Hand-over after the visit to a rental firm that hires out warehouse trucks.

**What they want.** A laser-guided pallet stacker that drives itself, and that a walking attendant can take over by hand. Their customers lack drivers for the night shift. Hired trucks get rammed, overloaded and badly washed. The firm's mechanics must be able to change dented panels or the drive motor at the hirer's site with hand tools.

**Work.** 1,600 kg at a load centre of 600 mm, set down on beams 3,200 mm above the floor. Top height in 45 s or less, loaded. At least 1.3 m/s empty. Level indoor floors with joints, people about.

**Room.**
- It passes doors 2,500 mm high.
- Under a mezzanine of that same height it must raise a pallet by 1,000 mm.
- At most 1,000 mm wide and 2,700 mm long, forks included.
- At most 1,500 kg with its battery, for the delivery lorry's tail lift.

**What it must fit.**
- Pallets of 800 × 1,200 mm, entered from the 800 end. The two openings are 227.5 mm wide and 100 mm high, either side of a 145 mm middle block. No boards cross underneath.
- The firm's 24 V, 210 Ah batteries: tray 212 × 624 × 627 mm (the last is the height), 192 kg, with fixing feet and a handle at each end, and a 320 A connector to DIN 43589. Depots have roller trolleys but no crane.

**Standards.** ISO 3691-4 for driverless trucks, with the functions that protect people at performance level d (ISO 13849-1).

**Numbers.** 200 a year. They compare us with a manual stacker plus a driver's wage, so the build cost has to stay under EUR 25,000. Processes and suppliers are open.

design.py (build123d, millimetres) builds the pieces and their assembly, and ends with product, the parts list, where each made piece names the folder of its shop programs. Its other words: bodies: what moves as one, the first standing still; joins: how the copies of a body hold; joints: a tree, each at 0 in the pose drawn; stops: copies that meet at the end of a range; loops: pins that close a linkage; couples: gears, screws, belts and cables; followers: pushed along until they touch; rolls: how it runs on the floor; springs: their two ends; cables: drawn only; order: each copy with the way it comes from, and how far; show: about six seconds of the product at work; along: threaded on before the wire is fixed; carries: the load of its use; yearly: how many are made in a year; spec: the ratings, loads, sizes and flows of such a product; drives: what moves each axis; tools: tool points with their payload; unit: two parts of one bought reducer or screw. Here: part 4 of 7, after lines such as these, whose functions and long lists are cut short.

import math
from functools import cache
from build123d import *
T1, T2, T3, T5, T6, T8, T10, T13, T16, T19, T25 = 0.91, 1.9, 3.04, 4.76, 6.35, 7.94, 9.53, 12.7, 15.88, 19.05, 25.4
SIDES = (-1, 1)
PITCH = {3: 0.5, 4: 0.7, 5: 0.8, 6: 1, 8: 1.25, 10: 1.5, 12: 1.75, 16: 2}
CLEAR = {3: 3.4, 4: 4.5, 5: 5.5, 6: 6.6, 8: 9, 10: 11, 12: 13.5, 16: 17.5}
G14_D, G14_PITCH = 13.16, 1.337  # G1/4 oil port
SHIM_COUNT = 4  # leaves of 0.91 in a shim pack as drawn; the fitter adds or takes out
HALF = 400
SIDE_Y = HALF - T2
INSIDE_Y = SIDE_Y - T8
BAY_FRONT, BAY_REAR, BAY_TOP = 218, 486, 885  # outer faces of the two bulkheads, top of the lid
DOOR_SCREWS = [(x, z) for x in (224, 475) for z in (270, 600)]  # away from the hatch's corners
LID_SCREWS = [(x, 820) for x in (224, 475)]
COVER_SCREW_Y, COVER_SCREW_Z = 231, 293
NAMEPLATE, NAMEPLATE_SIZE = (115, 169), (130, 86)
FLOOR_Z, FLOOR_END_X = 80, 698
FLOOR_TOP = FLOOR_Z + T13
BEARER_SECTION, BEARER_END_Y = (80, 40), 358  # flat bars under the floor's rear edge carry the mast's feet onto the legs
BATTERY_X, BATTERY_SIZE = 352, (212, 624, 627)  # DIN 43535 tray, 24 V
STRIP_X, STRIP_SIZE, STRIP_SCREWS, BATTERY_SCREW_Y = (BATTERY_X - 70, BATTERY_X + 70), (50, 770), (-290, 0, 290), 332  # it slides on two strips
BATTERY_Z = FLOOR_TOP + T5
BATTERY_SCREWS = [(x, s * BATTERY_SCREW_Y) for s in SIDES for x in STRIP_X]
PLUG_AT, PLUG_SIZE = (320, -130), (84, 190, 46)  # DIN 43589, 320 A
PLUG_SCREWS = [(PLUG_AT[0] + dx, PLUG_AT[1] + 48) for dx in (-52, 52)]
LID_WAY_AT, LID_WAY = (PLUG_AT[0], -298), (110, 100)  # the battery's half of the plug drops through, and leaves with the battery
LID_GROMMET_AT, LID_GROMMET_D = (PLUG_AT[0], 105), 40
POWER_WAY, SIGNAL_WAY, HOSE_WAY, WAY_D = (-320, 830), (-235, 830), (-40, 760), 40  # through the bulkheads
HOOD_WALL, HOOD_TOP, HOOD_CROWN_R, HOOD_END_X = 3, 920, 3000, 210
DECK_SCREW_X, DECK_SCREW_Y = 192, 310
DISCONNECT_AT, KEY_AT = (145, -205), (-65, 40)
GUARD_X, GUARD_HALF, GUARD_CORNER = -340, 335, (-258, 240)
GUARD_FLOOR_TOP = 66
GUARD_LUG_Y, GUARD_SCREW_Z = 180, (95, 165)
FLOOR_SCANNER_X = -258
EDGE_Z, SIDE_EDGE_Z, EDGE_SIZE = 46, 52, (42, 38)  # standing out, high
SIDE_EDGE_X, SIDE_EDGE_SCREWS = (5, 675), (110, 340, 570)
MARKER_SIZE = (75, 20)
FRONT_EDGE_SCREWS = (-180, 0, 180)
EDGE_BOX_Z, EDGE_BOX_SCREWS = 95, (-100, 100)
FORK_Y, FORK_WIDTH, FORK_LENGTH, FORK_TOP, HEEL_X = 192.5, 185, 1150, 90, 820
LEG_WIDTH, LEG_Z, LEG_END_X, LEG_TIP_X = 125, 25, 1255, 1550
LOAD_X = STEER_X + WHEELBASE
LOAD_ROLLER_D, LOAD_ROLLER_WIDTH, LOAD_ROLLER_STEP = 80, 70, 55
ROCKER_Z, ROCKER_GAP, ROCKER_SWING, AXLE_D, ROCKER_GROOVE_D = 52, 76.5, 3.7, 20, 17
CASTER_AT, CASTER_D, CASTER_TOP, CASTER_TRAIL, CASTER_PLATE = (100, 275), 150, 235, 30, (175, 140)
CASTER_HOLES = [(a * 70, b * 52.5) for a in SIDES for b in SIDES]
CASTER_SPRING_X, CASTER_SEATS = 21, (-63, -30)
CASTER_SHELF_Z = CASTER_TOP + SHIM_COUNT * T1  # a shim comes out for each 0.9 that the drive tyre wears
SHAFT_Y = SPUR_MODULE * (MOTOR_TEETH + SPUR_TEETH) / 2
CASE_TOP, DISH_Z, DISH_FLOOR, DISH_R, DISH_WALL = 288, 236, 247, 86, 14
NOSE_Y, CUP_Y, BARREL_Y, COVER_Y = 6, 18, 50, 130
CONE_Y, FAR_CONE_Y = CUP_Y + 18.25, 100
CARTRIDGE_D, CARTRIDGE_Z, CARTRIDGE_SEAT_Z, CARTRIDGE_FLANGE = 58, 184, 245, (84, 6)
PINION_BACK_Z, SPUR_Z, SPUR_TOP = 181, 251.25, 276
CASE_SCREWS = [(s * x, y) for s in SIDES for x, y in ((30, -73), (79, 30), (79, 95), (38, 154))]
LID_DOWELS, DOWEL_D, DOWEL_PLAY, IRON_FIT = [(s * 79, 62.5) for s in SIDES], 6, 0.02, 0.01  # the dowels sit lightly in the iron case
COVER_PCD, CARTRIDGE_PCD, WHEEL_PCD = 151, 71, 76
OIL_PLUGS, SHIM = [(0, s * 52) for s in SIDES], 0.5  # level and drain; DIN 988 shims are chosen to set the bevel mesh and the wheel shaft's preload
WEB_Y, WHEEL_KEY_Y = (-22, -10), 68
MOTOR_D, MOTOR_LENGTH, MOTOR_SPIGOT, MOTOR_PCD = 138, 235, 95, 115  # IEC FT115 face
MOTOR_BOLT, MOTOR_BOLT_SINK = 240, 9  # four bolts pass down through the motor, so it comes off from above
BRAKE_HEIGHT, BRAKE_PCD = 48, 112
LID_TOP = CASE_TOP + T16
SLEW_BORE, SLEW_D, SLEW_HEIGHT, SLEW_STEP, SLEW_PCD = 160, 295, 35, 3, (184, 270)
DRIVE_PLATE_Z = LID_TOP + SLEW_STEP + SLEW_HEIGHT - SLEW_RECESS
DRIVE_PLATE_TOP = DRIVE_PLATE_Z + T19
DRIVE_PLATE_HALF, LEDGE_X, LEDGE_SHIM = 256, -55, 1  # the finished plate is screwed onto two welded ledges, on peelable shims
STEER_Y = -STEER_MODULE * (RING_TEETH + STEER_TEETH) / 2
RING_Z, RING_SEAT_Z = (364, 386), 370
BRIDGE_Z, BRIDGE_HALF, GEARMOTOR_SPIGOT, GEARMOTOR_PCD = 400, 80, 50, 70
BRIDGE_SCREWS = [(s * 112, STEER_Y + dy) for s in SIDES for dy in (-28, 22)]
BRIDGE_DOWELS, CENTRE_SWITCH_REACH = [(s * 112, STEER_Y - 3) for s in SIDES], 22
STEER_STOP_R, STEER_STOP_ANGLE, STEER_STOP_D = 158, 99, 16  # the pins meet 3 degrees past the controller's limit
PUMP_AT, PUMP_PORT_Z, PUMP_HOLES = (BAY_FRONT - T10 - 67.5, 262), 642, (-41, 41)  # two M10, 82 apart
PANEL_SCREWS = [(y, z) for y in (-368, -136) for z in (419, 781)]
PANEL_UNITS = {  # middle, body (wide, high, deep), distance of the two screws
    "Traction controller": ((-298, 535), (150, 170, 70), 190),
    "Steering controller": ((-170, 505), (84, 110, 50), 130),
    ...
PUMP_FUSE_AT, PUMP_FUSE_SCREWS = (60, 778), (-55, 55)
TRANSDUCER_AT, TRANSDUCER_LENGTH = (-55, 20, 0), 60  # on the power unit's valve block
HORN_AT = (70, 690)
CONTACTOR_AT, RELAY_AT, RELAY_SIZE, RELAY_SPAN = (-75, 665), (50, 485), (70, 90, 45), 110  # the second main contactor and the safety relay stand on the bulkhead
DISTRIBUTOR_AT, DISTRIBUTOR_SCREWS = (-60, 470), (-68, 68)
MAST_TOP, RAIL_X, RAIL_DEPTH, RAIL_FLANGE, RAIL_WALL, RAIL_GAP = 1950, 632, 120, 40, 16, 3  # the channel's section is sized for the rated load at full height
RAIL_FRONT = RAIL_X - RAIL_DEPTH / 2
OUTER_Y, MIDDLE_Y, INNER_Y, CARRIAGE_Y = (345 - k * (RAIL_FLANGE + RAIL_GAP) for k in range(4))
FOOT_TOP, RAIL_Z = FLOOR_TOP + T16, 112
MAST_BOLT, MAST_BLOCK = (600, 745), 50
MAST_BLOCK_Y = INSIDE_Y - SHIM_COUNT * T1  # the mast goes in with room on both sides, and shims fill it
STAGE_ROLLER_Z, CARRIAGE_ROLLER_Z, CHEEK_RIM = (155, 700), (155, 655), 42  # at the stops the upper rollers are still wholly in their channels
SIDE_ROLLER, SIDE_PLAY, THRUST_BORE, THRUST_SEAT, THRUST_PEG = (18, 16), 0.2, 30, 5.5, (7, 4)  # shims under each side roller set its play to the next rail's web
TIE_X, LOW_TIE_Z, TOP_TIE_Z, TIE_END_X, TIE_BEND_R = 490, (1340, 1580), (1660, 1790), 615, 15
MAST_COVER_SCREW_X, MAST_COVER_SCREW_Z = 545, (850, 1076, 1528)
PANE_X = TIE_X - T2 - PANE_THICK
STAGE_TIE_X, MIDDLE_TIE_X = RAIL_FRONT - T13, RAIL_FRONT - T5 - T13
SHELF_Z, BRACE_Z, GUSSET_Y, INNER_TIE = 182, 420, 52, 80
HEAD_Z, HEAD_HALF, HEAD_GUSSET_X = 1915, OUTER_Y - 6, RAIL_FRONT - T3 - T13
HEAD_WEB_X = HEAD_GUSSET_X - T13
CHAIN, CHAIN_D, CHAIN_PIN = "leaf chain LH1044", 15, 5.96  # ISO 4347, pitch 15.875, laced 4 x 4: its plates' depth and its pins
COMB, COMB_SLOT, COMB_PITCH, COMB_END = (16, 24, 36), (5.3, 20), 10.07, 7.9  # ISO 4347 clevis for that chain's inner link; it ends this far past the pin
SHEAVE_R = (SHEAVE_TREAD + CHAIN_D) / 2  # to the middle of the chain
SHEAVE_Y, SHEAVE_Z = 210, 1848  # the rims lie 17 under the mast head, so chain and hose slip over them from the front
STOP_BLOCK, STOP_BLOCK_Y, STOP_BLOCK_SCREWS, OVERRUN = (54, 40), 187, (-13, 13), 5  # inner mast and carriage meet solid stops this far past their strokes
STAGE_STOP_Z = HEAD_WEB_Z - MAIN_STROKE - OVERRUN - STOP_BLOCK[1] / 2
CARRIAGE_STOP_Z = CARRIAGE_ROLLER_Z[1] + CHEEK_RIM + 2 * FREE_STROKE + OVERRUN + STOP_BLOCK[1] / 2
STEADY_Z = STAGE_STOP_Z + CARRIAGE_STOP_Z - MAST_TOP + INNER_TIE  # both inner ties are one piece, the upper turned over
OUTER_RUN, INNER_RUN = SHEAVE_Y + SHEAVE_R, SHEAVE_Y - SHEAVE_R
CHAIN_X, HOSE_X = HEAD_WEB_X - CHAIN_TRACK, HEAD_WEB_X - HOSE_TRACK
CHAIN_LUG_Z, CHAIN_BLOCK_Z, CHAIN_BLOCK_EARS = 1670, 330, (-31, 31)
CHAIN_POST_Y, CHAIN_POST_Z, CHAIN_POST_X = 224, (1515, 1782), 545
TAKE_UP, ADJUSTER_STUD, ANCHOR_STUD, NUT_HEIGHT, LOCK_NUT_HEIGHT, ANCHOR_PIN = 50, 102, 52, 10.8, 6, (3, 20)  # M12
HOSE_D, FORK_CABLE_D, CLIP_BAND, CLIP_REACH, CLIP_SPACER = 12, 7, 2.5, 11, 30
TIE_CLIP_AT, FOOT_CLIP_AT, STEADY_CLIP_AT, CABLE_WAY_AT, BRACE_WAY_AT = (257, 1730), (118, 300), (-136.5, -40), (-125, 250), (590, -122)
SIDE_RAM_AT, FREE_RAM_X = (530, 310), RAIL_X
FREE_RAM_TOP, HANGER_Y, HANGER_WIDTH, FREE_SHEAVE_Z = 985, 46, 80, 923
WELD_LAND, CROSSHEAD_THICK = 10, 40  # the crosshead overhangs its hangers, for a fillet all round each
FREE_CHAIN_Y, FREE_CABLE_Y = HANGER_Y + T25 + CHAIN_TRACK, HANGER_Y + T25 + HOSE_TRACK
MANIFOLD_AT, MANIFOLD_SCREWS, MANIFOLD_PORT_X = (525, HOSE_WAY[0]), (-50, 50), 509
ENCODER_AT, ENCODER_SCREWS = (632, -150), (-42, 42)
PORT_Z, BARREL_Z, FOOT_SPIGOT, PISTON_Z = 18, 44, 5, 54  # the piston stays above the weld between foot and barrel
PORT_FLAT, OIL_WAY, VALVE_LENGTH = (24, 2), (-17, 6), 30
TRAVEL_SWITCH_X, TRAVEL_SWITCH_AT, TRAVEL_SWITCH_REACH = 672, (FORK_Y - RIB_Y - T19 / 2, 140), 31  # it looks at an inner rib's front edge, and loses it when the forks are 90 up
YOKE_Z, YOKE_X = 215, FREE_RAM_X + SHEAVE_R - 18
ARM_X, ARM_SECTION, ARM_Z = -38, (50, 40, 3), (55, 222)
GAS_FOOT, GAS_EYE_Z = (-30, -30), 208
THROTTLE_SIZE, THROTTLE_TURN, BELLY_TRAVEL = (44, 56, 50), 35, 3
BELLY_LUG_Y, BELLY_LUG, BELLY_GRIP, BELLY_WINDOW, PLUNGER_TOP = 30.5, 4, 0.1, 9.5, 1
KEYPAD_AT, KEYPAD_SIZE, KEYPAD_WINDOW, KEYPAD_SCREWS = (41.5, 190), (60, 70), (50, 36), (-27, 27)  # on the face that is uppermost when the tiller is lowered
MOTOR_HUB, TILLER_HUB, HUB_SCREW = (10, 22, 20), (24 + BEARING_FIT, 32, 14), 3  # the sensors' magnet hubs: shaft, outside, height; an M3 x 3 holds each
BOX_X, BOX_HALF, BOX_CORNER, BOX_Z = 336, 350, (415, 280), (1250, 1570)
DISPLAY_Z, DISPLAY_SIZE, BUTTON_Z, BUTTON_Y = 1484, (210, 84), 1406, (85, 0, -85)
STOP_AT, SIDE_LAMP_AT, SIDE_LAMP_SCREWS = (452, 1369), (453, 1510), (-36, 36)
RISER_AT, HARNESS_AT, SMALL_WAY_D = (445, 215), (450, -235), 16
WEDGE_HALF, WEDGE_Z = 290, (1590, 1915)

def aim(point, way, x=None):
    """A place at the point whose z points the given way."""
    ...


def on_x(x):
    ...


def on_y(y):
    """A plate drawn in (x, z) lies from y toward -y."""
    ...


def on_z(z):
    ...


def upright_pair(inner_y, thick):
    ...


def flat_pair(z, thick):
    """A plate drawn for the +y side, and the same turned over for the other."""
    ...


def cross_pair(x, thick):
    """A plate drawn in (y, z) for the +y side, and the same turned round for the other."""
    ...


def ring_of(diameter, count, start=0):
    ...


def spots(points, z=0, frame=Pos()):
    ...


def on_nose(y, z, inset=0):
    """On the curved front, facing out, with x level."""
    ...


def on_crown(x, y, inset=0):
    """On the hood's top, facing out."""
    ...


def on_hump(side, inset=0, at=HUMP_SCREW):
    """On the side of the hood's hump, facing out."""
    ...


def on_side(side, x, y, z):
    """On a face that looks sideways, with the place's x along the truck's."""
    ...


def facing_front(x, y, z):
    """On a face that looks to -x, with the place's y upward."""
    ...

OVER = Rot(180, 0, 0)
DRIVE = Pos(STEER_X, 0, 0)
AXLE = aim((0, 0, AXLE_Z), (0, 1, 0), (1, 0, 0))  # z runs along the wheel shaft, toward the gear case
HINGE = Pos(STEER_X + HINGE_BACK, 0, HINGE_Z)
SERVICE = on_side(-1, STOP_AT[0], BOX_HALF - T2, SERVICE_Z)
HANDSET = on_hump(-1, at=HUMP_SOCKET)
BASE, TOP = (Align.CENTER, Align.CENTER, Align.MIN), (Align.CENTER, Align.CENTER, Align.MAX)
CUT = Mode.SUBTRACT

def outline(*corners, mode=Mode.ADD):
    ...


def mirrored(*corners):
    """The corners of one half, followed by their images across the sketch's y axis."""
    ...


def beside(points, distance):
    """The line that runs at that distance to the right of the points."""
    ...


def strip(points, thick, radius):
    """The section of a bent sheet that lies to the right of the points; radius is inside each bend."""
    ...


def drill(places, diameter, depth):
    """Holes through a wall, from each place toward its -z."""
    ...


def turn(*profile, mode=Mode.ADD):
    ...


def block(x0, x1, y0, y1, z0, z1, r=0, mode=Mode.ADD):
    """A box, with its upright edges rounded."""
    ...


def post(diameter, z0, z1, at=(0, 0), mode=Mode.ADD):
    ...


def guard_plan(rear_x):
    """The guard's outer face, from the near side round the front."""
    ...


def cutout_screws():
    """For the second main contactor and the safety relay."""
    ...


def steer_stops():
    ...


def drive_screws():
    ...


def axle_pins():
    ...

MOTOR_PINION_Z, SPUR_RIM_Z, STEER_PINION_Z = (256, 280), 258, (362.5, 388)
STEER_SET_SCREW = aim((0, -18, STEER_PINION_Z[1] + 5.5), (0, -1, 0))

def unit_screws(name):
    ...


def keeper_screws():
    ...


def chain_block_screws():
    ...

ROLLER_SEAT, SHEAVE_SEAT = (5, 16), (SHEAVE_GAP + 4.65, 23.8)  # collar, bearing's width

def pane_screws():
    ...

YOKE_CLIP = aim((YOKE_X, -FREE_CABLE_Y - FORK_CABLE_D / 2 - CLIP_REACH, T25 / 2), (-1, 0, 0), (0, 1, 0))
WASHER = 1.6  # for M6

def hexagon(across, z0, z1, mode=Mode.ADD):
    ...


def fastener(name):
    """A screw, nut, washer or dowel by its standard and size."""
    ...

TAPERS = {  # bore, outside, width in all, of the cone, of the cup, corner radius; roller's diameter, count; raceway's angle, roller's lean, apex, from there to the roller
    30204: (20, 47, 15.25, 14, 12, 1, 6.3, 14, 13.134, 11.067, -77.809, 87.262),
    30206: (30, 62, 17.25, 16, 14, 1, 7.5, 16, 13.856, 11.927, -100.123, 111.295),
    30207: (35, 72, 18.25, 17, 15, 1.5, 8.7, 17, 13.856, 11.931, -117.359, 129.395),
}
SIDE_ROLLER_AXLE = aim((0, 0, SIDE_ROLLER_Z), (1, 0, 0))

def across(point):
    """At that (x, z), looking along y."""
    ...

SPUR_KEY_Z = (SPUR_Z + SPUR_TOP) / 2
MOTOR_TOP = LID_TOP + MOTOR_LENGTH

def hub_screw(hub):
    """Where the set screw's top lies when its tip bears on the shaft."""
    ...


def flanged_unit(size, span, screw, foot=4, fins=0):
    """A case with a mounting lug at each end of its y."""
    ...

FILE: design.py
def edge_section():
    """The safety edge's rubber profile: it stands out along x."""
    out, high = EDGE_SIZE
    outline((0, -high / 2), (out, -high / 2, 8), (out, high / 2, 8), (0, high / 2))


def edge_holes(places):
    with Locations(*places):
        CounterBoreHole(CLEAR[5] / 2, 5.5, EDGE_SIZE[0] - 4, EDGE_SIZE[0] + 1)


def make_side_edge():
    half = (SIDE_EDGE_X[1] - SIDE_EDGE_X[0]) / 2
    with BuildPart() as edge:
        with BuildSketch(Plane((-half, 0, 0), (0, 0, 1), (1, 0, 0))):
            edge_section()
        extrude(amount=2 * half)
        edge_holes([Pos(x - sum(SIDE_EDGE_X) / 2, 0, EDGE_SIZE[0]) for x in SIDE_EDGE_SCREWS])
    return edge.part


def make_front_edge():
    out, high = EDGE_SIZE
    with BuildPart() as edge:
        with BuildSketch(Plane.XY.offset(EDGE_Z - high / 2)):
            strip(beside(guard_plan(GUARD_CORNER[0] + 30), -out), out, 8 + T3)
        extrude(amount=high)
        fillet([e for e in edge.edges() if abs(e.center().Z - EDGE_Z) > 1 and is_outside(e.position_at(0.5), out)], 8)
        edge_holes([facing_front(GUARD_X - out, y, EDGE_Z) for y in FRONT_EDGE_SCREWS])
    return edge.part


def is_outside(point, distance):
    """Whether the point lies about that far outside the guard's wall."""
    plan = [Vector(*p) for p in guard_plan(0)]
    return max((b - a).normalized().cross(Vector(point.X, point.Y) - a).Z for a, b in zip(plan, plan[1:])) > 0.8 * distance


def make_marker():
    with BuildPart() as marker:
        block(-MARKER_SIZE[0] / 2, MARKER_SIZE[0] / 2, -MARKER_SIZE[1] / 2, MARKER_SIZE[1] / 2, 0, 3, 4)
    return marker.part


def make_burst_valve():
    with BuildPart() as valve:
        turn((3, -12), (G14_D / 2, -12), (G14_D / 2, 0), (8, 0), (8, VALVE_LENGTH), (3, VALVE_LENGTH))
        hexagon(19, 0, 14)
        post(6, 0, 14, mode=CUT)
    return valve.part


def make_manifold():
    with BuildPart() as part:
        block(-25, 20, -40, 40, 0, 72, 2)
        block(-12, 12, -58, 58, 0, 6, 4)
        with Locations(*[aim((x - MANIFOLD_AT[0], s * 40, T16 + PORT_Z), (0, s, 0)) for x, s in ((SIDE_RAM_AT[0], 1), (SIDE_RAM_AT[0], -1), (MANIFOLD_PORT_X, 1))], Pos(0, 0, 72)):
            Cylinder(8, 4, align=BASE)
        drill(spots([(0, d) for d in MANIFOLD_SCREWS], 6), CLEAR[6], 6)
    return part.part


def make_height_encoder():
    with BuildPart() as encoder:
        add(flanged_unit((80, 64, 76), ENCODER_SCREWS[1] - ENCODER_SCREWS[0], 6))
        block(30, 48, -8, 8, 40, 84, 6)  # the wire's outlet
    return encoder.part


def anchor_pin(stud):
    """The cross pin near the stud's end, which keeps the nuts on."""
    return aim((0, 0, 5.5 - stud), (0, 1, 0), (1, 0, 0))


def anchor_bolt(stud):
    deep, wide, high = COMB
    with BuildPart() as anchor:  # a comb for the leaf chain on an M12 stud
        block(-deep / 2, deep / 2, -wide / 2, wide / 2, 0, high, 2)
        post(12, -stud, 0)
        with Locations(*[(0, s * COMB_PITCH / 2, high) for s in SIDES]):
            Box(deep, *COMB_SLOT, align=TOP, mode=CUT)
        with Locations(aim((0, 0, high - COMB_END), (0, 1, 0))):
            Cylinder(CHAIN_PIN / 2, wide + 2)
        with Locations(anchor_pin(stud)):
            Cylinder(ANCHOR_PIN[0] / 2, 14, mode=CUT)
    return anchor.part


def make_wire_eye():
    with BuildPart() as eye:
        post(6, -14, 0)
        hexagon(10, 0, 8)
    return eye.part


def make_shoulder_screw():
    with BuildPart() as screw:  # ISO 7379, 10 x 10, M8
        turn((0, -13), (4, -13), (4, 0), (4.99, 0), (4.99, 10), (8, 10), (8, 17), (0, 17))
        hexagon(5, 13, 17, CUT)
    return screw.part


def make_oil_plug():
    with BuildPart() as plug:
        turn((0, -12), (6, -12), (6, 0), (8.5, 0), (8.5, 3), (0, 3))
        hexagon(6, -3, 3, CUT)
    return plug.part


GAS_LENGTH, GAS_STROKE, GAS_BODY, GAS_END = 245, 80, 122, 20  # 8/18, between the eyes when out
GAS_LINE = Vector(GAS_FOOT[0] - ARM_X, 0, GAS_FOOT[1] - GAS_EYE_Z)
GAS_TUBE = HINGE * aim((ARM_X, 0, GAS_EYE_Z), (0, 1, 0), GAS_LINE)
GAS_ROD = GAS_TUBE * Pos(GAS_LINE.length - GAS_LENGTH, 0, 0)


def along_x(x):
    return Locations(Location((x, 0, 0), (0, 90, 0)))


def gas_eye(x, way):
    with Locations((x, 0, 0)):
        Cylinder(8, 10)
    with Locations((x + way * (GAS_END - 3) / 2, 0, 0)):
        Box(GAS_END - 3, 12.8, 10)
    with along_x(x + way * (GAS_END - 1.5)):
        Cylinder(7.2, 3)
    with Locations((x, 0, 0)):
        Cylinder(4.05, 10, mode=CUT)


def make_gas_spring_tube():
    with BuildPart() as tube:
        with along_x(GAS_END):
            Cylinder(9, GAS_BODY, align=BASE)
        fillet(tube.faces().sort_by(Axis.X)[0].edges(), 3.6)
        fillet(tube.faces().sort_by(Axis.X)[-1].edges(), 1.8)
        with along_x(GAS_END + GAS_BODY - 10.8):
            Torus(9.6, 1.2, mode=CUT)
        with along_x(GAS_END + GAS_BODY):
            Cylinder(4.1, GAS_BODY - 6, align=TOP, mode=CUT)
        gas_eye(0, 1)
    return tube.part


def make_gas_spring_rod():
    with BuildPart() as rod:
        with along_x(GAS_LENGTH - GAS_END):
            Cylinder(4, GAS_LENGTH - 2 * GAS_END - 8 - GAS_STROKE, align=TOP)
        gas_eye(GAS_LENGTH, -1)
    return rod.part


def make_throttle():
    deep, wide, high = THROTTLE_SIZE
    with BuildPart() as unit:  # self-centring speed regulator with direction switches, and terminals for the head's other leads
        block(-deep / 2, deep / 2, -wide / 2, wide / 2, 14 - high, 14, 4)
        chamfer(unit.edges().group_by(Axis.Z)[-1], 3)
        with Locations(aim((0, 0, 0), (0, 1, 0))):
            Cylinder(6, 82)
            Cylinder(4.35, 82, mode=CUT)
    return unit.part


def make_throttle_shaft():
    with BuildPart() as shaft:
        post(8.6, -42, 42)
        block(-3.02, 3.02, -3.02, 3.02, -54, 54)
    return shaft.part


def make_keypad():
    (long, wide), (x, y) = KEYPAD_SIZE, (size / 2 - 0.2 for size in KEYPAD_WINDOW)
    with BuildPart() as unit:
        block(-long / 2, long / 2, -wide / 2, wide / 2, 0, 3, 7)
        block(-x, x, -y, y, -20, 0, 3)
        drill(spots([(0, d) for d in KEYPAD_SCREWS], 3), CLEAR[4], 3)
    return unit.part


def make_keypad_keys():
    with BuildPart() as keys:  # a rocker for each thumb, and the horn between them
        block(-27, 27, -19, 19, 3, 4, 4)
        for s in SIDES:
            with BuildSketch(Plane.YZ.offset(s * 17)):
                outline(*mirrored((16, 4), (15, 10, 2), (0, 7, 20)))
            extrude(amount=7, both=True)
        turn((0, 4), (6.5, 4), (6.5, 8, 2), (0, 8))
    return keys.part


def make_belly_switch():
    with BuildPart() as switch:
        block(-12, 12, -10, 10, -14, -11.4, 2)
        post(12, -11.4, -4)
        post(6.1, -9 - BELLY_TRAVEL, -4, mode=CUT)
    return switch.part


def make_belly_plunger():
    with BuildPart() as plunger:
        turn((0, -9), (3, -9), (3, PLUNGER_TOP, 2.5), (0, PLUNGER_TOP))
    return plunger.part


# The list of pieces: what each is, and where its copies stand on which body

S235, S355, DC01, C45, CASE_STEEL, IRON = "mild steel S235", "structural steel S355", "steel DC01", "steel C45", "case-hardening steel 16MnCr5", "cast iron"
BLACK, RED, STEEL, ZINC = "#202124 paint", "#b3202c paint", "steel", "zinc steel"
PIECES, PLACES = {}, {}


def piece(name, facts, on):
    """on: the places of the copies on the frame, or {body: places}."""
    PIECES[name] = facts
    PLACES[name] = [(body, place) for body, places in (on if isinstance(on, dict) else {"frame": on}).items() for place in places]


def made(name, material, finish, on, **more):
    piece(name, {"folder": name.lower().replace(" ", "_").replace("/", ""), "material": material, "finish": finish, **more}, on)


def bought(name, what, finish, grams, on, **more):
    piece(name, {"bought": what, "finish": finish, "grams": grams, **more}, on)


def standard(name, what, on, **more):
    piece(name, {"bought": what, **more}, on)


def threads(places, d, depth, pitch=None, male=False):
    """From each place toward its -z."""
    return [{"male": male, "d": d, "pitch": pitch or PITCH[d], "from": list(p.position), "to": list((p * Pos(0, 0, -depth)).position)} for p in places]


def placed(shape, name):
    return [place * shape for _, place in PLACES[name]]


def hardware(name):
    return placed(fastener(PIECES[name]["bought"]), name)


def one_each(body, places):
    """Each place on a body of its own: roller 1, roller 2, ..."""
    return {f"{body} {k + 1}": [p] for k, p in enumerate(places)}


def shifted(on, by):
    return {body: [p * by for p in places] for body, places in on.items()} if isinstance(on, dict) else [p * by for p in on]


HERE = [Pos()]
DARK = {"finish": "blackened steel"}

# Chassis
made("Floor plate", S355, BLACK, [on_z(FLOOR_Z)])
made("Front bulkhead", S235, BLACK, [on_x(BAY_FRONT)])
made("Rear bulkhead", S235, BLACK, [on_x(BAY_REAR - T8)])
made("Side plate", S355, BLACK, upright_pair(INSIDE_Y, T8))
made("Skirt", S235, BLACK, HERE)
made("Drive ledge", S355, BLACK, [DRIVE * p for p in flat_pair(DRIVE_PLATE_Z - LEDGE_SHIM - T19, T19)])
made("Drive plate", S355, BLACK, [DRIVE * on_z(DRIVE_PLATE_Z)])
bought("Drive plate shim", "peelable laminated shim ring 13 x 30 x 1", STEEL, 4.5, spots(drive_screws(), DRIVE_PLATE_Z - LEDGE_SHIM, DRIVE), material="steel")
standard("Drive plate screw", "ISO4762 M12x40", spots(drive_screws(), DRIVE_PLATE_TOP, DRIVE))
made("Caster shelf", S355, BLACK, flat_pair(CASTER_SHELF_Z, T13))
made("Tiller bracket", S235, BLACK, HERE)
made("Hood tab", S235, BLACK, [on_crown(DECK_SCREW_X, s * DECK_SCREW_Y, HOOD_WALL) for s in SIDES])
made("Hood insert", S235, BLACK, HERE)
made("Leg", S355, BLACK, [Pos(BAY_FRONT, s * FORK_Y, LEG_Z) for s in SIDES])
BEARER = Pos(FLOOR_END_X - WELD_LAND - BEARER_SECTION[0] / 2, 0, FLOOR_Z - BEARER_SECTION[1] / 2)
made("Middle bearer", S355, BLACK, [BEARER])
made("Switch post", S235, BLACK, [on_x(TRAVEL_SWITCH_X)])
made("Side bearer", S355, BLACK, [BEARER * Pos(0, s * (FORK_Y + LEG_WIDTH / 2 + BEARER_END_Y) / 2) for s in SIDES])
made("Leg cheek", S355, BLACK, [Pos(0, s * FORK_Y, 0) * p for s in SIDES for p in upright_pair(LEG_WIDTH / 2 - T16, T16)])
made("Leg nose", S355, BLACK, [Pos(LEG_TIP_X, s * FORK_Y, 48) for s in SIDES])
bought("Way grommet", "rubber grommet for a 40 hole in 8 mm plate", "black rubber", 9,
       [on_x(BAY_FRONT) * Pos(*p) for p in (POWER_WAY, SIGNAL_WAY, HOSE_WAY)] + [on_x(BAY_REAR - T8) * Pos(*p) for p in (SIGNAL_WAY, HOSE_WAY)], material="rubber")

# Load rollers and casters
ROCKERS = [Pos(LOAD_X, s * FORK_Y, ROCKER_Z) for s in SIDES]
ROLLER_AXLES = [[r * aim((d * LOAD_ROLLER_STEP, 0, LOAD_ROLLER_D / 2 - ROCKER_Z), (0, 1, 0), (1, 0, 0)) for d in SIDES] for r in ROCKERS]
LOAD_ROLLERS = [p for pair in ROLLER_AXLES for p in pair]
CASTERS = [Pos(CASTER_AT[0], s * CASTER_AT[1], CASTER_TOP) for s in SIDES]
CASTER_AXLES = shifted(CASTERS, across((CASTER_TRAIL, CASTER_D / 2 - CASTER_TOP)))
LOAD_ROLLER, CASTER = "polyurethane load roller 80 x 70 with two 6204-2RS bearings, 700 kg", "sprung stabiliser castor 150 x 50, polyurethane, plate 175 x 140, 235 high, disc springs, 1.5 travel to a solid stop, 700 kg"
made("Rocker plate", S355, BLACK, {f"rocker {k + 1}": [r * p for p in upright_pair(ROCKER_GAP / 2, T8)] for k, r in enumerate(ROCKERS)})
made("Roller axle", C45, STEEL, {f"rocker {k + 1}": pair for k, pair in enumerate(ROLLER_AXLES)})
bought("Axle pin", "slotted spring pin ISO 8752 4 x 30, heavy duty", "oiled spring steel", 1.8, {f"rocker {k + 1}": [a * p for a in pair for p in axle_pins()] for k, pair in enumerate(ROLLER_AXLES)},
       material="spring steel", flexible=True)
made("Rocker pin", C45, STEEL, shifted(ROCKERS, aim((0, 0, 0), (0, 1, 0))))
standard("Rocker set screw", "ISO4026 M6x16", shifted(ROCKERS, Pos(0, (LEG_WIDTH - T16) / 2, ROCKER_GROOVE_D / 2 + 16)))
bought("Load roller", LOAD_ROLLER, "#b5651d plastic", 1100, one_each("load roller", LOAD_ROLLERS), material="polyurethane on steel")
bought("Load roller core", LOAD_ROLLER, STEEL, 160, {f"rocker {k + 1}": pair for k, pair in enumerate(ROLLER_AXLES)}, material="bearing steel")
bought("Caster plate", CASTER, ZINC, 1800, CASTERS, material="steel")
bought("Caster fork", CASTER, ZINC, 1400, one_each("caster", CASTERS), material="steel")
bought("Caster arm", CASTER, ZINC, 900, one_each("caster arm", CASTERS), material="steel")
bought("Caster spring", CASTER, "blackened spring steel", 130, one_each("caster", shifted(CASTERS, Pos(CASTER_SPRING_X, 0, CASTER_SEATS[0]))), material="spring steel")  # eight pairs of disc springs DIN 2093 A 31.5, 1850 N/mm, 33.6 free and 33 fitted, drawn as one ring
bought("Caster wheel", CASTER, "#b5651d plastic", 2300, one_each("caster wheel", CASTER_AXLES), material="polyurethane on iron")
made("Caster shim", "galvanised steel DX51D", ZINC, [c * on_z(k * T1) for c in CASTERS for k in range(SHIM_COUNT)])
standard("Caster screw", "ISO4762 M10x25", [c * Pos(x, y, -6) * OVER for c in CASTERS for x, y in CASTER_HOLES])

# Drive unit
WHEEL, UPRIGHT = DRIVE * AXLE, DRIVE * Pos(0, SHAFT_Y, 0)
BEVEL_SHAFT, ROTOR = UPRIGHT * Rot(0, 0, -90), DRIVE
STEER_SHAFT = DRIVE * Pos(0, STEER_Y, 0) * Rot(0, 0, -90)
BEVEL_SET, MOTOR = "spiral bevel reducer set 6:37, module 3.4, lapped", "traction motor, AC, 24 V 1.5 kW, 6.2 N m up to its base speed, 2900 rpm at most, with temperature sensor"
BRAKE, SLEWING = "spring-applied brake 16 N m, 24 V, bore 20, 128 x 48", "four-point ball slewing bearing 160 x 295 x 38, sealed"
GEARMOTOR = "steering gear motor 24 V 400 W, planetary 50:1, 54 N m, with absolute encoder"
ENCODER = "incremental magnetic hollow-shaft encoder, bore 10, two outputs of 2 channels, 1024 lines, 24 V"
made("Gear case", IRON, "grey paint", {"steering": [DRIVE]})
made("Gear lid", S355, "grey paint", {"steering": [DRIVE * on_z(CASE_TOP)]})
made("Gear cover", IRON, "grey paint", {"steering": [WHEEL]})
made("Cartridge", C45, STEEL, {"steering": [UPRIGHT]})
made("Wheel shaft", "alloy steel 42CrMo4", STEEL, {"wheel": [WHEEL]})
made("Shaft washer", S355, STEEL, {"wheel": [WHEEL * on_z(FAR_CONE_Y + 16)]})
made("Wheel hub", IRON, "grey paint", {"wheel": [WHEEL]})
made("Spur wheel", CASE_STEEL, STEEL, {"bevel shaft": [BEVEL_SHAFT]})
made("Motor pinion", CASE_STEEL, STEEL, {"rotor": [ROTOR]})
made("Ring gear", C45, STEEL, {"steering": [DRIVE]})
made("Steering pinion", "alloy steel 42CrMo4", STEEL, {"steering shaft": [STEER_SHAFT]})
made("Steering bridge", S355, ZINC, [DRIVE])
bought("Drive tyre", "press-on polyurethane tyre 230 x 70, bore 180, 1000 kg", "#b5651d plastic", 2900, {"wheel": [WHEEL]}, material="polyurethane on steel")  # its band is sold 0.2 under that bore
bought("Bevel crown", BEVEL_SET, STEEL, 1700, {"wheel": [WHEEL]}, material="case-hardened steel")
bought("Bevel pinion", BEVEL_SET, STEEL, 340, {"bevel shaft": [BEVEL_SHAFT]}, material="case-hardened steel", threads=threads([on_z(SPUR_TOP + 10)], 16, 10.5, 1.5, True))
for title, number, body, seats in (("Wheel", 30207, "wheel", [WHEEL * on_z(CUP_Y)]), ("Cover", 30206, "wheel", [WHEEL * on_z(FAR_CONE_Y + 17.25) * OVER]),
                                   ("Pinion", 30204, "bevel shaft", [UPRIGHT * on_z(PINION_BACK_Z + 15.25) * OVER, UPRIGHT * on_z(SPUR_Z - 15.25)])):
    bore, outside, width = TAPERS[number][:3]
    what = f"taper roller bearing {number}, {bore} x {outside} x {width}"
    bought(f"{title} bearing cup", what, "ground steel", round(outside ** 2 / 50), {"steering": seats}, material="bearing steel 100Cr6")
    bought(f"{title} bearing cone", what, "ground steel", round(outside ** 2 / 25), {body: seats}, material="bearing steel 100Cr6")
bought("Shaft seal", "rotary shaft seal 40 x 62 x 7, type AS, nbr", "black rubber", 27, {"steering": [WHEEL * on_z(NOSE_Y)]}, material="rubber")
bought("Cover O-ring", "O-ring 130 x 2.5, nbr", "black rubber", 2.5, {"steering": [WHEEL * on_z(COVER_Y - 4.35)]}, material="rubber NBR")
bought("Oil plug", "screw plug DIN 908 M12 x 1.5", ZINC, 14, {"steering": spots(OIL_PLUGS, COVER_Y + 11.5, WHEEL)}, material="steel", threads=threads(HERE, 12, 12, 1.5, True))
bought("Oil plug seal", "copper sealing ring 12 x 16 x 1.5", "copper", 1.1, {"steering": spots(OIL_PLUGS, COVER_Y + 10, WHEEL)}, material="copper")
bought("Cover shim", "shim DIN 988 50 x 62 x 0.5", STEEL, 4, {"steering": [WHEEL * on_z(FAR_CONE_Y + 17.25)]}, material="steel")
bought("Crown shim", "shim DIN 988 35 x 45 x 0.5", STEEL, 2.4, {"wheel": [WHEEL * on_z(CONE_Y)]}, material="steel")
bought("Pinion shim", "shim DIN 988 20 x 28 x 0.5", STEEL, 1.2, {"bevel shaft": [UPRIGHT * on_z(PINION_BACK_Z - SHIM)]}, material="steel")
bought("Spur nut", "self-locking slotted nut M16 x 1.5, 28 x 8", ZINC, 24, {"bevel shaft": [BEVEL_SHAFT * on_z(SPUR_TOP)]}, material="steel", threads=threads([on_z(8)], 16, 8, 1.5))
bought("Crown key", "parallel key DIN 6885 A 10 x 8 x 40", STEEL, 24, {"wheel": [WHEEL * aim((12.5, 0, WHEEL_KEY_Y), (1, 0, 0), (0, 0, 1))]}, material="steel C45")
bought("Spur key", "parallel key DIN 6885 A 6 x 6 x 20", STEEL, 5, {"bevel shaft": [BEVEL_SHAFT * aim((6.5, 0, SPUR_KEY_Z), (1, 0, 0), (0, 0, 1))]}, material="steel C45")
bought("Pinion circlip", "shaft circlip DIN 471 14 x 1, groove 13.4 x 1.1", "blackened spring steel", 0.6, {"rotor": [ROTOR * on_z(MOTOR_PINION_Z[0] - 1)]}, material="spring steel", flexible=True)
bought("Traction motor", MOTOR, "aluminium", 10500, {"steering": [DRIVE]}, material="aluminium, steel and copper",
       threads=threads(spots(ring_of(BRAKE_PCD, 3), MOTOR_TOP), 6, 15))
bought("Motor rotor", MOTOR, STEEL, 4500, {"rotor": [ROTOR]}, material="steel")
bought("Brake body", BRAKE, ZINC, 2340, {"steering": [DRIVE * on_z(MOTOR_TOP)]}, material="steel", threads=threads(spots([(0, s * 32) for s in SIDES], BRAKE_HEIGHT), 4, 10))
bought("Brake disc", BRAKE, "black linings", 255, {"rotor": [ROTOR * on_z(MOTOR_TOP)]}, material="steel hub, linings")
bought("Motor encoder", ENCODER, "black plastic", 120, {"steering": [DRIVE * on_z(MOTOR_TOP + BRAKE_HEIGHT)]})
MOTOR_HUB_AT = ROTOR * on_z(MOTOR_TOP + BRAKE_HEIGHT + 2)
bought("Encoder hub", ENCODER, "aluminium", 16, {"rotor": [MOTOR_HUB_AT]}, material="aluminium with a magnet ring", threads=threads([hub_screw(MOTOR_HUB)], HUB_SCREW, HUB_SCREW))
bought("Slewing outer ring", SLEWING, "ground steel", 6500, [DRIVE * on_z(LID_TOP)], material="bearing steel")
bought("Slewing inner ring", SLEWING, "ground steel", 4900, {"steering": [DRIVE * on_z(LID_TOP)]}, material="bearing steel")
bought("Steering motor", GEARMOTOR, "black paint", 4600, [DRIVE * Pos(0, STEER_Y, BRIDGE_Z + T5)], material="steel", threads=threads(spots(ring_of(GEARMOTOR_PCD, 4, 45), 0, OVER), 6, 13))
bought("Steering output", GEARMOTOR, STEEL, 160, {"steering shaft": [STEER_SHAFT]}, material="steel")
bought("Centre switch", "inductive proximity switch M12, range 4 mm, 24 V", "nickel", 30, [DRIVE * Pos(0, STEER_STOP_R, DRIVE_PLATE_TOP)], threads=threads(HERE, 12, CENTRE_SWITCH_REACH, 1, True))
# Every screw of the drive unit, the cylinders and the tiller, and each set screw, goes in with thread locker
standard("Lid screw", "ISO10642 M8x30", {"steering": spots(CASE_SCREWS, LID_TOP, DRIVE)})
standard("Lid dowel", f"ISO2338 {DOWEL_D}x20", {"steering": spots(LID_DOWELS, CASE_TOP - 11, DRIVE)})
bought("Motor screw", f"socket cap screw M8 x {MOTOR_BOLT}, class 8.8", ZINC, 100, {"steering": spots(ring_of(MOTOR_PCD, 4, 45), MOTOR_TOP - MOTOR_BOLT_SINK, DRIVE)}, material="steel",
       threads=threads([on_z(28 - MOTOR_BOLT)], 8, 28, male=True))
standard("Cartridge screw", "ISO4762 M6x16", {"steering": spots(ring_of(CARTRIDGE_PCD, 4, 45), CARTRIDGE_SEAT_Z + CARTRIDGE_FLANGE[1], UPRIGHT)})
standard("Gear cover screw", "ISO4762 M6x20", {"steering": spots(ring_of(COVER_PCD, 6), COVER_Y + 10, WHEEL)})
standard("Shaft screw", "ISO7380 M10x20", {"wheel": [WHEEL * on_z(FAR_CONE_Y + 16 + T5)]})
standard("Wheel screw", "ISO4762 M10x25", {"wheel": shifted(spots(ring_of(WHEEL_PCD, 5), WEB_Y[0], WHEEL), OVER)})
standard("Brake screw", "ISO4762 M6x60", {"steering": spots(ring_of(BRAKE_PCD, 3), MOTOR_TOP + BRAKE_HEIGHT, DRIVE)})
standard("Encoder screw", "ISO4762 M4x12", {"steering": spots([(0, s * 32) for s in SIDES], MOTOR_TOP + BRAKE_HEIGHT + 4, DRIVE)})
standard("Ring gear screw", "ISO4762 M10x80", {"steering": spots(ring_of(SLEW_PCD[0], 8), RING_SEAT_Z, DRIVE)})
standard("Slewing screw", "ISO4762 M10x40", shifted(spots(ring_of(SLEW_PCD[1], 12, 15), LID_TOP + SLEW_STEP + 11, DRIVE), OVER))
standard("Steering finger", f"ISO2338 {STEER_STOP_D}x45", {"steering": [DRIVE * Pos(0, STEER_STOP_R, CASE_TOP + 1)]})
standard("Steering stop", f"ISO2338 {STEER_STOP_D}x40", spots(steer_stops(), DRIVE_PLATE_TOP - 40, DRIVE))
standard("Gearmotor screw", "ISO4762 M6x16", shifted(spots(ring_of(GEARMOTOR_PCD, 4, 45), BRIDGE_Z, DRIVE * Pos(0, STEER_Y)), OVER))
standard("Pinion set screw", "ISO4026 M5x8", {"steering shaft": [STEER_SHAFT * STEER_SET_SCREW * on_z(-0.5)]})
standard("Bridge screw", "ISO4762 M8x20", spots(BRIDGE_SCREWS, DRIVE_PLATE_TOP + T5, DRIVE))
standard("Bridge dowel", f"ISO2338 {DOWEL_D}x20", spots(BRIDGE_DOWELS, DRIVE_PLATE_TOP - 14, DRIVE))

# Power unit, controllers, battery
PUMP, POWER_UNIT = Pos(*PUMP_AT, PUMP_PORT_Z), "hydraulic power unit 24 V 3 kW, 3.2 ml gear pump, 180 bar, with check, relief and lowering valves and an 8 l tank"
PANEL_FACE = BAY_FRONT - T8

bought("Power unit", POWER_UNIT, "grey paint", 20600, [PUMP], threads=threads([aim((67.5, d, 0), (1, 0, 0)) for d in PUMP_HOLES], 10, 18) + threads([facing_front(*TRANSDUCER_AT)], G14_D, 14.5, G14_PITCH))
bought("Pressure transducer", "pressure transducer 250 bar, G1/4 with captive seal, 24 V", "brushed steel", 80, [PUMP * facing_front(*TRANSDUCER_AT)], material="stainless steel", threads=threads(HERE, G14_D, 12, G14_PITCH, True))
made("Pump spacer", S235, ZINC, [on_x(BAY_FRONT - T10) * Pos(PUMP_AT[1], PUMP_PORT_Z)])
standard("Pump screw", "ISO4762 M10x30", [aim((BAY_FRONT + T8, PUMP_AT[1] + d, PUMP_PORT_Z), (1, 0, 0)) for d in PUMP_HOLES])
made("Controller panel", "aluminium 5052-H32", "aluminium", [on_x(PANEL_FACE)])
for name, what, finish, grams in (("Traction controller", "AC motor controller 24 V 200 A, CAN, key input with precharge, two-channel safe torque off", "black plastic", 1700),
                                  ("Steering controller", "steering controller 24 V 50 A, CAN, key input with precharge, two-channel safe torque off", "black plastic", 600),
                                  ("Converter", "isolated DC converter 24 V to 24 V, 300 W", "aluminium", 650), ("Main contactor", "sealed DC contactor 400 A with mirror contact, coil 24 V", "grey plastic", 700),
                                  ("Main fuse", "strip fuse 300 A in its holder", "#8a6d3b plastic", 120), ("Steering fuse", "strip fuse 60 A in its holder", "#8a6d3b plastic", 40),
                                  ("Control fuse", "blade fuse 15 A in its holder", "#8a6d3b plastic", 20)):
    bought(name, what, finish, grams, [facing_front(PANEL_FACE, *PANEL_UNITS[name][0])] + [facing_front(BAY_FRONT, *CONTACTOR_AT)] * (name == "Main contactor"))
standard("Unit screw", "ISO4762 M5x10", [facing_front(PANEL_FACE - 4, *p) for name in PANEL_UNITS for p in unit_screws(name)])
standard("Panel screw", "ISO4762 M6x16", [facing_front(PANEL_FACE, *p) for p in PANEL_SCREWS])
bought("Safety relay", "two-channel safety relay unit 24 V, force-guided contacts 6 A, with feedback loop", "#d9b310 plastic", 320, [facing_front(BAY_FRONT, *RELAY_AT)])
standard("Cutout screw", "ISO4762 M5x12", [facing_front(BAY_FRONT - 4, *p) for p in cutout_screws()])
bought("Pump fuse", "strip fuse 200 A in its holder", "#8a6d3b plastic", 120, [facing_front(BAY_FRONT, *PUMP_FUSE_AT) * Rot(0, 0, 90)])
standard("Pump fuse screw", "ISO4762 M5x12", [facing_front(BAY_FRONT - 4, PUMP_FUSE_AT[0] + d, PUMP_FUSE_AT[1]) for d in PUMP_FUSE_SCREWS])
bought("Horn", "disc horn 24 V 40 W", ZINC, 250, [facing_front(BAY_FRONT, *HORN_AT)], threads=threads(HERE, 8, 8, male=True))
bought("Distributor", "passive distribution box for safety sensors, 8 x M12", "#d9b310 plastic", 260, [facing_front(BAY_FRONT, *DISTRIBUTOR_AT)])
standard("Distributor screw", "ISO4762 M5x12", [facing_front(BAY_FRONT - 4, DISTRIBUTOR_AT[0], DISTRIBUTOR_AT[1] + d) for d in DISTRIBUTOR_SCREWS])
made("Slide strip", "acetal (POM)", "white plastic", [Pos(x, 0, FLOOR_TOP) for x in STRIP_X])
standard("Strip screw", "ISO10642 M4x12", [Pos(x, y, BATTERY_Z) for x in STRIP_X for y in STRIP_SCREWS])
bought("Battery", "valve-regulated traction battery 24 V 210 Ah in a steel tray", "dark grey paint", 192000, [Pos(BATTERY_X, 0, BATTERY_Z)])
standard("Battery screw", "ISO4762 M10x25", spots(BATTERY_SCREWS, BATTERY_Z + 6))
for name, grams in (("Battery plug", 420), ("Battery socket", 480)):
    bought(name, "battery connector DIN 43589, 320 A, with handle", "#2b2f3a plastic", grams, [Pos(*PLUG_AT, BAY_TOP)])
bought("Edge trim", "edge trim for 2 mm sheet, 390 long", "black rubber", 15, [Pos(*LID_WAY_AT, BAY_TOP - T2)], material="rubber")
standard("Plug screw", "ISO7380 M4x8", spots(PLUG_SCREWS, BAY_TOP + 4), **DARK)
standard("Plug nut", "CLINCH M4", shifted(spots(PLUG_SCREWS, BAY_TOP - T2), OVER))

# Covers
STOP_BUTTON = "emergency stop mushroom button, one-piece, for a 22 mm hole, two NC channels"
STOPS = [on_crown(*DISCONNECT_AT)] + [on_side(s, STOP_AT[0], BOX_HALF - T2, STOP_AT[1]) for s in SIDES]
BUTTONS = [facing_front(BOX_X, y, BUTTON_Z) for y in BUTTON_Y]
BUTTON_THREAD = threads(HERE, 22, 14, 1.5, True)
made("Front cover", DC01, RED, HERE)
made("Hood", "ABS", "#26272b plastic", HERE)
made("Battery door", DC01, BLACK, upright_pair(SIDE_Y, T2))
made("Battery lid", DC01, BLACK, HERE)
made("Nameplate", "stainless steel 304", "brushed steel", [on_y(-SIDE_Y) * Pos(*NAMEPLATE)])
standard("Front cover screw", "ISO7380 M6x10", [on_nose(s * COVER_SCREW_Y, COVER_SCREW_Z) for s in SIDES], **DARK)
standard("Hood washer", "ISO7089 M6", [on_hump(s) for s in SIDES] + [on_crown(DECK_SCREW_X, s * DECK_SCREW_Y) for s in SIDES])
standard("Hump screw", "ISO7380 M6x12", [on_hump(s, -WASHER) for s in SIDES])
standard("Deck screw", "ISO7380 M6x16", [on_crown(DECK_SCREW_X, s * DECK_SCREW_Y, -WASHER) for s in SIDES], **DARK)
standard("Door screw", "ISO7380 M6x8", [on_side(s, x, HALF, z) for s in SIDES for x, z in DOOR_SCREWS], **DARK)
standard("Battery lid screw", "ISO7380 M6x8", [on_side(s, x, HALF, z) for s in SIDES for x, z in LID_SCREWS], **DARK)
bought("Sheet grommet", "rubber grommet for a 40 hole in 2 mm sheet", "black rubber", 5,
       [Pos(*LID_GROMMET_AT, BAY_TOP - T2), Pos(*HARNESS_AT, BOX_Z[0] + 2), Pos(*RISER_AT, BOX_Z[1] - T2), Pos(*RISER_AT, WEDGE_Z[0] + 4)], material="rubber")
bought("Stop button body", STOP_BUTTON, "black plastic", 42, STOPS, threads=BUTTON_THREAD)
bought("Stop button head", STOP_BUTTON, "red plastic", 14, STOPS)
bought("Key switch", "key selector switch 22 mm, off, manual, automatic", "black plastic", 60, [on_crown(*KEY_AT)], threads=BUTTON_THREAD)
bought("Service socket", "panel socket RJ45 for a 22 mm hole, with cap", "black plastic", 30, [SERVICE], threads=BUTTON_THREAD)
bought("Handset socket", "four-pole panel socket for a 22 mm hole, with dust cap", "black plastic", 35, [HANDSET], threads=BUTTON_THREAD)
for name, colour, place in zip(("Reset button", "Pause button", "Start button"), ("#7a1020 plastic", "white plastic", "#7fe0a0 plastic"), BUTTONS):
    bought(name, "lit push button 22 mm, 24 V", colour, 30, [place], threads=BUTTON_THREAD)
bought("Panel nut", "panel nut M22 x 1.5", "grey plastic", 4, [on_crown(*at, HOOD_WALL) * OVER for at in (DISCONNECT_AT, KEY_AT)] + shifted([*STOPS[1:], *BUTTONS, SERVICE], on_z(-T2) * OVER)
       + [HANDSET * on_z(-HOOD_WALL) * OVER], threads=threads([on_z(6)], 22, 6, 1.5))

# Scanner guard and safety edges
SIDE_EDGES = [on_side(s, sum(SIDE_EDGE_X) / 2, SIDE_Y, SIDE_EDGE_Z) for s in SIDES]
GUARD_CHAMFER = Vector(GUARD_CORNER[0] - GUARD_X, GUARD_HALF - GUARD_CORNER[1])
made("Guard wall", S235, BLACK, HERE)
made("Guard floor", S235, BLACK, [on_z(GUARD_FLOOR_TOP - T5)])
made("Guard lug", S235, BLACK, [on_nose(s * GUARD_LUG_Y, 0, T2) for s in SIDES])
made("Guard top", S235, BLACK, HERE)
standard("Guard screw", "ISO4762 M8x16", [on_nose(s * GUARD_LUG_Y, z, T2 + T8 + 0.02) * OVER for s in SIDES for z in GUARD_SCREW_Z])
bought("Floor scanner", "safety laser scanner 24 V 4 W, 270 degrees, two outputs", "#2c2c2c plastic", 800, [Pos(FLOOR_SCANNER_X, 0, GUARD_FLOOR_TOP)], threads=threads(spots([(0, s * 35) for s in SIDES], 0, OVER), 5, 10))
standard("Floor scanner screw", "ISO4762 M5x12", [Pos(FLOOR_SCANNER_X, s * 35, GUARD_FLOOR_TOP - T5) * OVER for s in SIDES])
bought("Front edge", "safety edge 42 x 38 on its carrier, bent to order", "black rubber", 900, HERE, material="aluminium carrier in a sleeve")
bought("Side edge", "safety edge 42 x 38 on its carrier, 670 long", "black rubber", 700, SIDE_EDGES, material="aluminium carrier in a sleeve")
standard("Front edge screw", "ISO4762 M5x10", [facing_front(GUARD_X - 4, y, EDGE_Z) for y in FRONT_EDGE_SCREWS], **DARK)
standard("Front edge nut", "CLINCH M5", [facing_front(GUARD_X + T3, y, EDGE_Z) * OVER for y in FRONT_EDGE_SCREWS])
bought("Edge box", "terminal box for a safety edge, two M5 inserts", "grey plastic", 120, [facing_front(GUARD_X + T3, 0, EDGE_BOX_Z) * OVER], threads=threads([Pos(y, 0) * OVER for y in EDGE_BOX_SCREWS], 5, 9))
standard("Edge box screw", "ISO7380 M5x10", [facing_front(GUARD_X, y, EDGE_BOX_Z) for y in EDGE_BOX_SCREWS])
standard("Side edge screw", "ISO4762 M5x10", [on_side(s, x, SIDE_Y + 4, SIDE_EDGE_Z) for s in SIDES for x in SIDE_EDGE_SCREWS], **DARK)
bought("Marker", "self-adhesive reflector 75 x 20", "#e2d23a plastic", 5, [on_side(s, SIDE_EDGE_X[1] - 45, SIDE_Y + EDGE_SIZE[0], SIDE_EDGE_Z) for s in SIDES]
       + [aim((GUARD_X + GUARD_CHAMFER.X / 2, s * (GUARD_CORNER[1] + GUARD_CHAMFER.Y / 2), EDGE_Z), (-GUARD_CHAMFER.Y, s * GUARD_CHAMFER.X, 0), (GUARD_CHAMFER.X, s * GUARD_CHAMFER.Y, 0)) * on_z(EDGE_SIZE[0]) for s in SIDES],
       material="acrylic")


# Mast
def rail_pair(y, z):
    return [Pos(RAIL_X, s * y, z) * Rot(0, 0, 90 + 90 * s) for s in SIDES]


STUBS = {body: [on_side(s, RAIL_X, y, z) for s in SIDES for z in heights]
         for body, y, heights in (("middle mast", MIDDLE_Y, STAGE_ROLLER_Z), ("inner mast", INNER_Y, STAGE_ROLLER_Z), ("carriage", CARRIAGE_Y, CARRIAGE_ROLLER_Z))}
SHEAVES = {"middle mast": [facing_front(HEAD_WEB_X, s * SHEAVE_Y, SHEAVE_Z) for s in SIDES], "crosshead": [on_side(s, FREE_RAM_X, HANGER_Y + T25, FREE_SHEAVE_Z) for s in SIDES]}
ROLLER_PLACES, SHEAVE_PLACES = ([p for places in on.values() for p in places] for on in (STUBS, SHEAVES))
MAST_ROLLER, SHEAVE_BEARING = "mast guide roller bearing 40 x 87.5 x 22.5, sealed", "double-row ball bearing 3206-2RS C3, 30 x 62 x 23.8"
THRUST_ROLLER = "mast side thrust roller 18 x 16 on needles, in a carrier of 30"
# Each chain runs from an adjuster, which stands off its plate by the take-up, to a plain anchor
ADJUSTERS = shifted({"frame": [Pos(CHAIN_X, s * OUTER_RUN, CHAIN_LUG_Z + T25) * Rot(0, 0, -90) for s in SIDES],
                     "inner mast": [Pos(FREE_RAM_X - SHEAVE_R, s * FREE_CHAIN_Y, STEADY_Z + T25) * Rot(0, 0, 90 - 90 * s) for s in SIDES]}, on_z(LOCK_NUT_HEIGHT + TAKE_UP))
ANCHORS = {"inner mast": [Pos(CHAIN_X, s * INNER_RUN, CHAIN_BLOCK_Z + T25) * Rot(0, 0, 90) for s in SIDES],
           "carriage": [Pos(FREE_RAM_X + SHEAVE_R, s * FREE_CHAIN_Y, YOKE_Z + T25) * Rot(0, 0, 90 - 90 * s) for s in SIDES]}
TIE_CLIPS = [aim((TIE_X + T8, s * TIE_CLIP_AT[0], TIE_CLIP_AT[1]), (1, 0, 0), (0, s, 0)) for s in SIDES]
FOOT_CLIPS = [aim((STAGE_TIE_X - CLIP_SPACER, s * FOOT_CLIP_AT[0], FOOT_CLIP_AT[1]), (-1, 0, 0), (0, s, 0)) for s in SIDES]
STEADY_CLIP, CARRIAGE_CLIP = aim((RAIL_FRONT, STEADY_CLIP_AT[0], STEADY_Z + STEADY_CLIP_AT[1]), (1, 0, 0), (0, 1, 0)), on_z(YOKE_Z) * YOKE_CLIP
STOP_BLOCKS = [facing_front(STAGE_TIE_X, s * STOP_BLOCK_Y, STAGE_STOP_Z) for s in SIDES] + [facing_front(RAIL_FRONT, s * STOP_BLOCK_Y, CARRIAGE_STOP_Z) * OVER for s in SIDES]
KEEPERS = {"middle mast": [facing_front(HEAD_WEB_X, *p) for p in keeper_screws()]}
made("Outer rail", S355, BLACK, rail_pair(OUTER_Y, FOOT_TOP))
made("Stage rail", S355, BLACK, {"middle mast": rail_pair(MIDDLE_Y, RAIL_Z), "inner mast": rail_pair(INNER_Y, RAIL_Z)})
made("Mast foot", S355, BLACK, flat_pair(FLOOR_TOP, T16))
made("Mast block", S355, BLACK, [on_side(s, MAST_BOLT[0], MAST_BLOCK_Y, MAST_BOLT[1]) for s in SIDES])
made("Mast shim", "galvanised steel DX51D", ZINC, [Pos(MAST_BOLT[0], 0, MAST_BOLT[1]) * p for k in range(SHIM_COUNT) for p in upright_pair(MAST_BLOCK_Y + k * T1, T1)])
made("Lower tie", S355, BLACK, HERE)
made("Upper tie", S235, BLACK, HERE)
made("Cover tab", S235, BLACK, [Pos(MAST_COVER_SCREW_X, 0, z) * p for p in upright_pair(OUTER_Y, T8) for z in MAST_COVER_SCREW_Z[:-1]])
made("Chain post", S355, BLACK, upright_pair(CHAIN_POST_Y, T13))
made("Chain lug", S355, BLACK, flat_pair(CHAIN_LUG_Z, T25))
made("Middle tie", S355, BLACK, {"middle mast": [on_x(MIDDLE_TIE_X)]})
made("Tie spacer", S355, BLACK, {"middle mast": [on_x(RAIL_FRONT - T5) * Pos(s * (MIDDLE_Y - 20), 0) for s in SIDES]})
made("Limit flag", S235, BLACK, {"middle mast": [on_x(MIDDLE_TIE_X - T5)]})
made("Mast head", S355, BLACK, {"middle mast": [on_z(HEAD_Z)]})
made("Head web", S355, BLACK, {"middle mast": [on_x(HEAD_WEB_X)]})
made("Head gusset", S355, BLACK, {"middle mast": cross_pair(HEAD_GUSSET_X, T13)})
made("Gusset spacer", S355, BLACK, {"middle mast": cross_pair(RAIL_FRONT - T3, T3)})
made("Inner foot tie", S355, BLACK, {"inner mast": [on_x(STAGE_TIE_X)]})
made("Inner tie", S355, BLACK, {"inner mast": [on_z(STEADY_Z) * on_x(STAGE_TIE_X), on_z(MAST_TOP - INNER_TIE) * on_x(STAGE_TIE_X) * Rot(0, 0, 180)]})
made("Stop block", S355, BLACK, {"inner mast": STOP_BLOCKS})
made("Cylinder shelf", S355, BLACK, {"inner mast": [on_z(SHELF_Z)]})
made("Shelf brace", S355, BLACK, {"inner mast": [on_z(BRACE_Z)]})
made("Shelf gusset", S355, BLACK, {"inner mast": upright_pair(GUSSET_Y, T13)})
made("Cylinder steady", S355, BLACK, {"inner mast": [on_z(STEADY_Z)]})
made("Chain block", S355, ZINC, {"inner mast": [Pos(CHAIN_X, s * INNER_RUN, CHAIN_BLOCK_Z) for s in SIDES]})
made("Roller stub", S355, STEEL, STUBS)
made("Sheave stub", S355, STEEL, SHEAVES)
made("Sheave", C45, ZINC, one_each("sheave", SHEAVE_PLACES))
made("Crosshead", S355, BLACK, {"crosshead": [Pos(FREE_RAM_X, 0, FREE_RAM_TOP)]})
made("Sheave hanger", S355, BLACK, {"crosshead": [Pos(FREE_RAM_X, 0, FREE_SHEAVE_Z) * p for p in upright_pair(HANGER_Y, T25)]})
made("Near mast cover", DC01, BLACK, HERE)
made("Far mast cover", DC01, BLACK, HERE)
made("Mast guard", "PC", "clear", [on_x(PANE_X)])
standard("Mast guard nut", "CLINCH M6", [facing_front(TIE_X, *p) * OVER for p in pane_screws()])
standard("Mast guard washer", "ISO7089 M6", [facing_front(PANE_X, *p) for p in pane_screws()], **DARK)
standard("Mast guard screw", "ISO7380 M6x12", [facing_front(PANE_X - WASHER, *p) for p in pane_screws()], **DARK)
bought("Mast roller", MAST_ROLLER, "ground steel", 650, one_each("mast roller", ROLLER_PLACES), material="bearing steel")
bought("Mast roller inner ring", MAST_ROLLER, "ground steel", 110, shifted(STUBS, on_z(ROLLER_SEAT[0])), material="bearing steel")
bought("Side roller carrier", THRUST_ROLLER, STEEL, 65, STUBS, material="steel")
bought("Side roller", THRUST_ROLLER, "ground steel", 25, one_each("side roller", shifted(ROLLER_PLACES, SIDE_ROLLER_AXLE * on_z(-SIDE_ROLLER[1] / 2))), material="bearing steel")
bought("Side roller shim", "shim DIN 988 20 x 28 x 0.5", STEEL, 1.2, shifted(STUBS, on_z(THRUST_SEAT)), material="steel")
bought("Sheave bearing outer ring", SHEAVE_BEARING, "ground steel", 200, one_each("sheave", shifted(SHEAVE_PLACES, on_z(SHEAVE_SEAT[0]))), material="bearing steel")
bought("Sheave bearing inner ring", SHEAVE_BEARING, "ground steel", 90, shifted(SHEAVES, on_z(SHEAVE_SEAT[0])), material="bearing steel")
for name, size, grams, on, seat in (("Roller circlip", "40 x 1.75, groove 37.5 x 1.85", 6, STUBS, ROLLER_SEAT), ("Sheave circlip", "30 x 1.5, groove 28.6 x 1.6", 3.2, SHEAVES, SHEAVE_SEAT)):
    bought(name, f"shaft circlip DIN 471 {size}", "blackened spring steel", grams, shifted(on, on_z(sum(seat) + 0.05)), material="spring steel", flexible=True)
bought("Sheave bore circlip", "bore circlip DIN 472 62 x 2, groove 65 x 2.15", "blackened spring steel", 11, one_each("sheave", shifted(SHEAVE_PLACES, on_z(SHEAVE_SEAT[0] - 2.05))), material="spring steel", flexible=True)
for title, stud, grams, on, nut_z, lock in (("Adjuster", ADJUSTER_STUD, 168, ADJUSTERS, -TAKE_UP - LOCK_NUT_HEIGHT - T25, on_z(-TAKE_UP - LOCK_NUT_HEIGHT)), ("Anchor", ANCHOR_STUD, 123, ANCHORS, -T25, on_z(-T25 - NUT_HEIGHT) * OVER)):
    bought(f"Chain {title.lower()}", f"anchor bolt M12 x {stud}, class 10.9, for {CHAIN}", "blackened steel", grams, on, material="alloy steel", threads=threads(HERE, 12, stud, male=True))
    standard(f"{title} nut", "ISO4032 M12", shifted(on, on_z(nut_z) * OVER))  # class 8: it bears 74 kN
    standard(f"{title} lock nut", "ISO4035 M12", shifted(on, lock))
    bought(f"{title} pin", "slotted spring pin ISO 8752 3 x 20, heavy duty", "oiled spring steel", 0.7, shifted(on, anchor_pin(stud)), material="spring steel", flexible=True)
bought("Hose clip", "rubber-lined P-clip DIN 3016 12 x 15", ZINC, 9, {"frame": TIE_CLIPS[1:], "inner mast": FOOT_CLIPS[1:]}, material="steel")
bought("Cable clip", "rubber-lined P-clip DIN 3016 7 x 15", ZINC, 7, {"frame": TIE_CLIPS[:1], "inner mast": [FOOT_CLIPS[0], STEADY_CLIP], "carriage": [CARRIAGE_CLIP]}, material="steel")
bought("Clip spacer", "spacer sleeve 6.4 x 14 x 30", ZINC, 28, {"inner mast": shifted(FOOT_CLIPS, OVER)}, material="steel")
standard("Clip screw", "ISO7380 M6x8", shifted({"frame": TIE_CLIPS, "inner mast": [STEADY_CLIP], "carriage": [CARRIAGE_CLIP]}, on_z(2)))
standard("Clip spacer screw", "ISO4762 M6x40", {"inner mast": shifted(FOOT_CLIPS, on_z(2))})
standard("Chain block screw", "ISO4762 M12x30", {"inner mast": [facing_front(STAGE_TIE_X - 18, *p) for p in chain_block_screws()]})
standard("Stop block screw", "ISO10642 M10x30", {"inner mast": [p * Pos(d, 0, T19) for p in STOP_BLOCKS for d in STOP_BLOCK_SCREWS]}, **DARK)
bought("Keeper sleeve", "spacer sleeve 8.4 x 12 x 40", ZINC, 18, KEEPERS, material="steel")
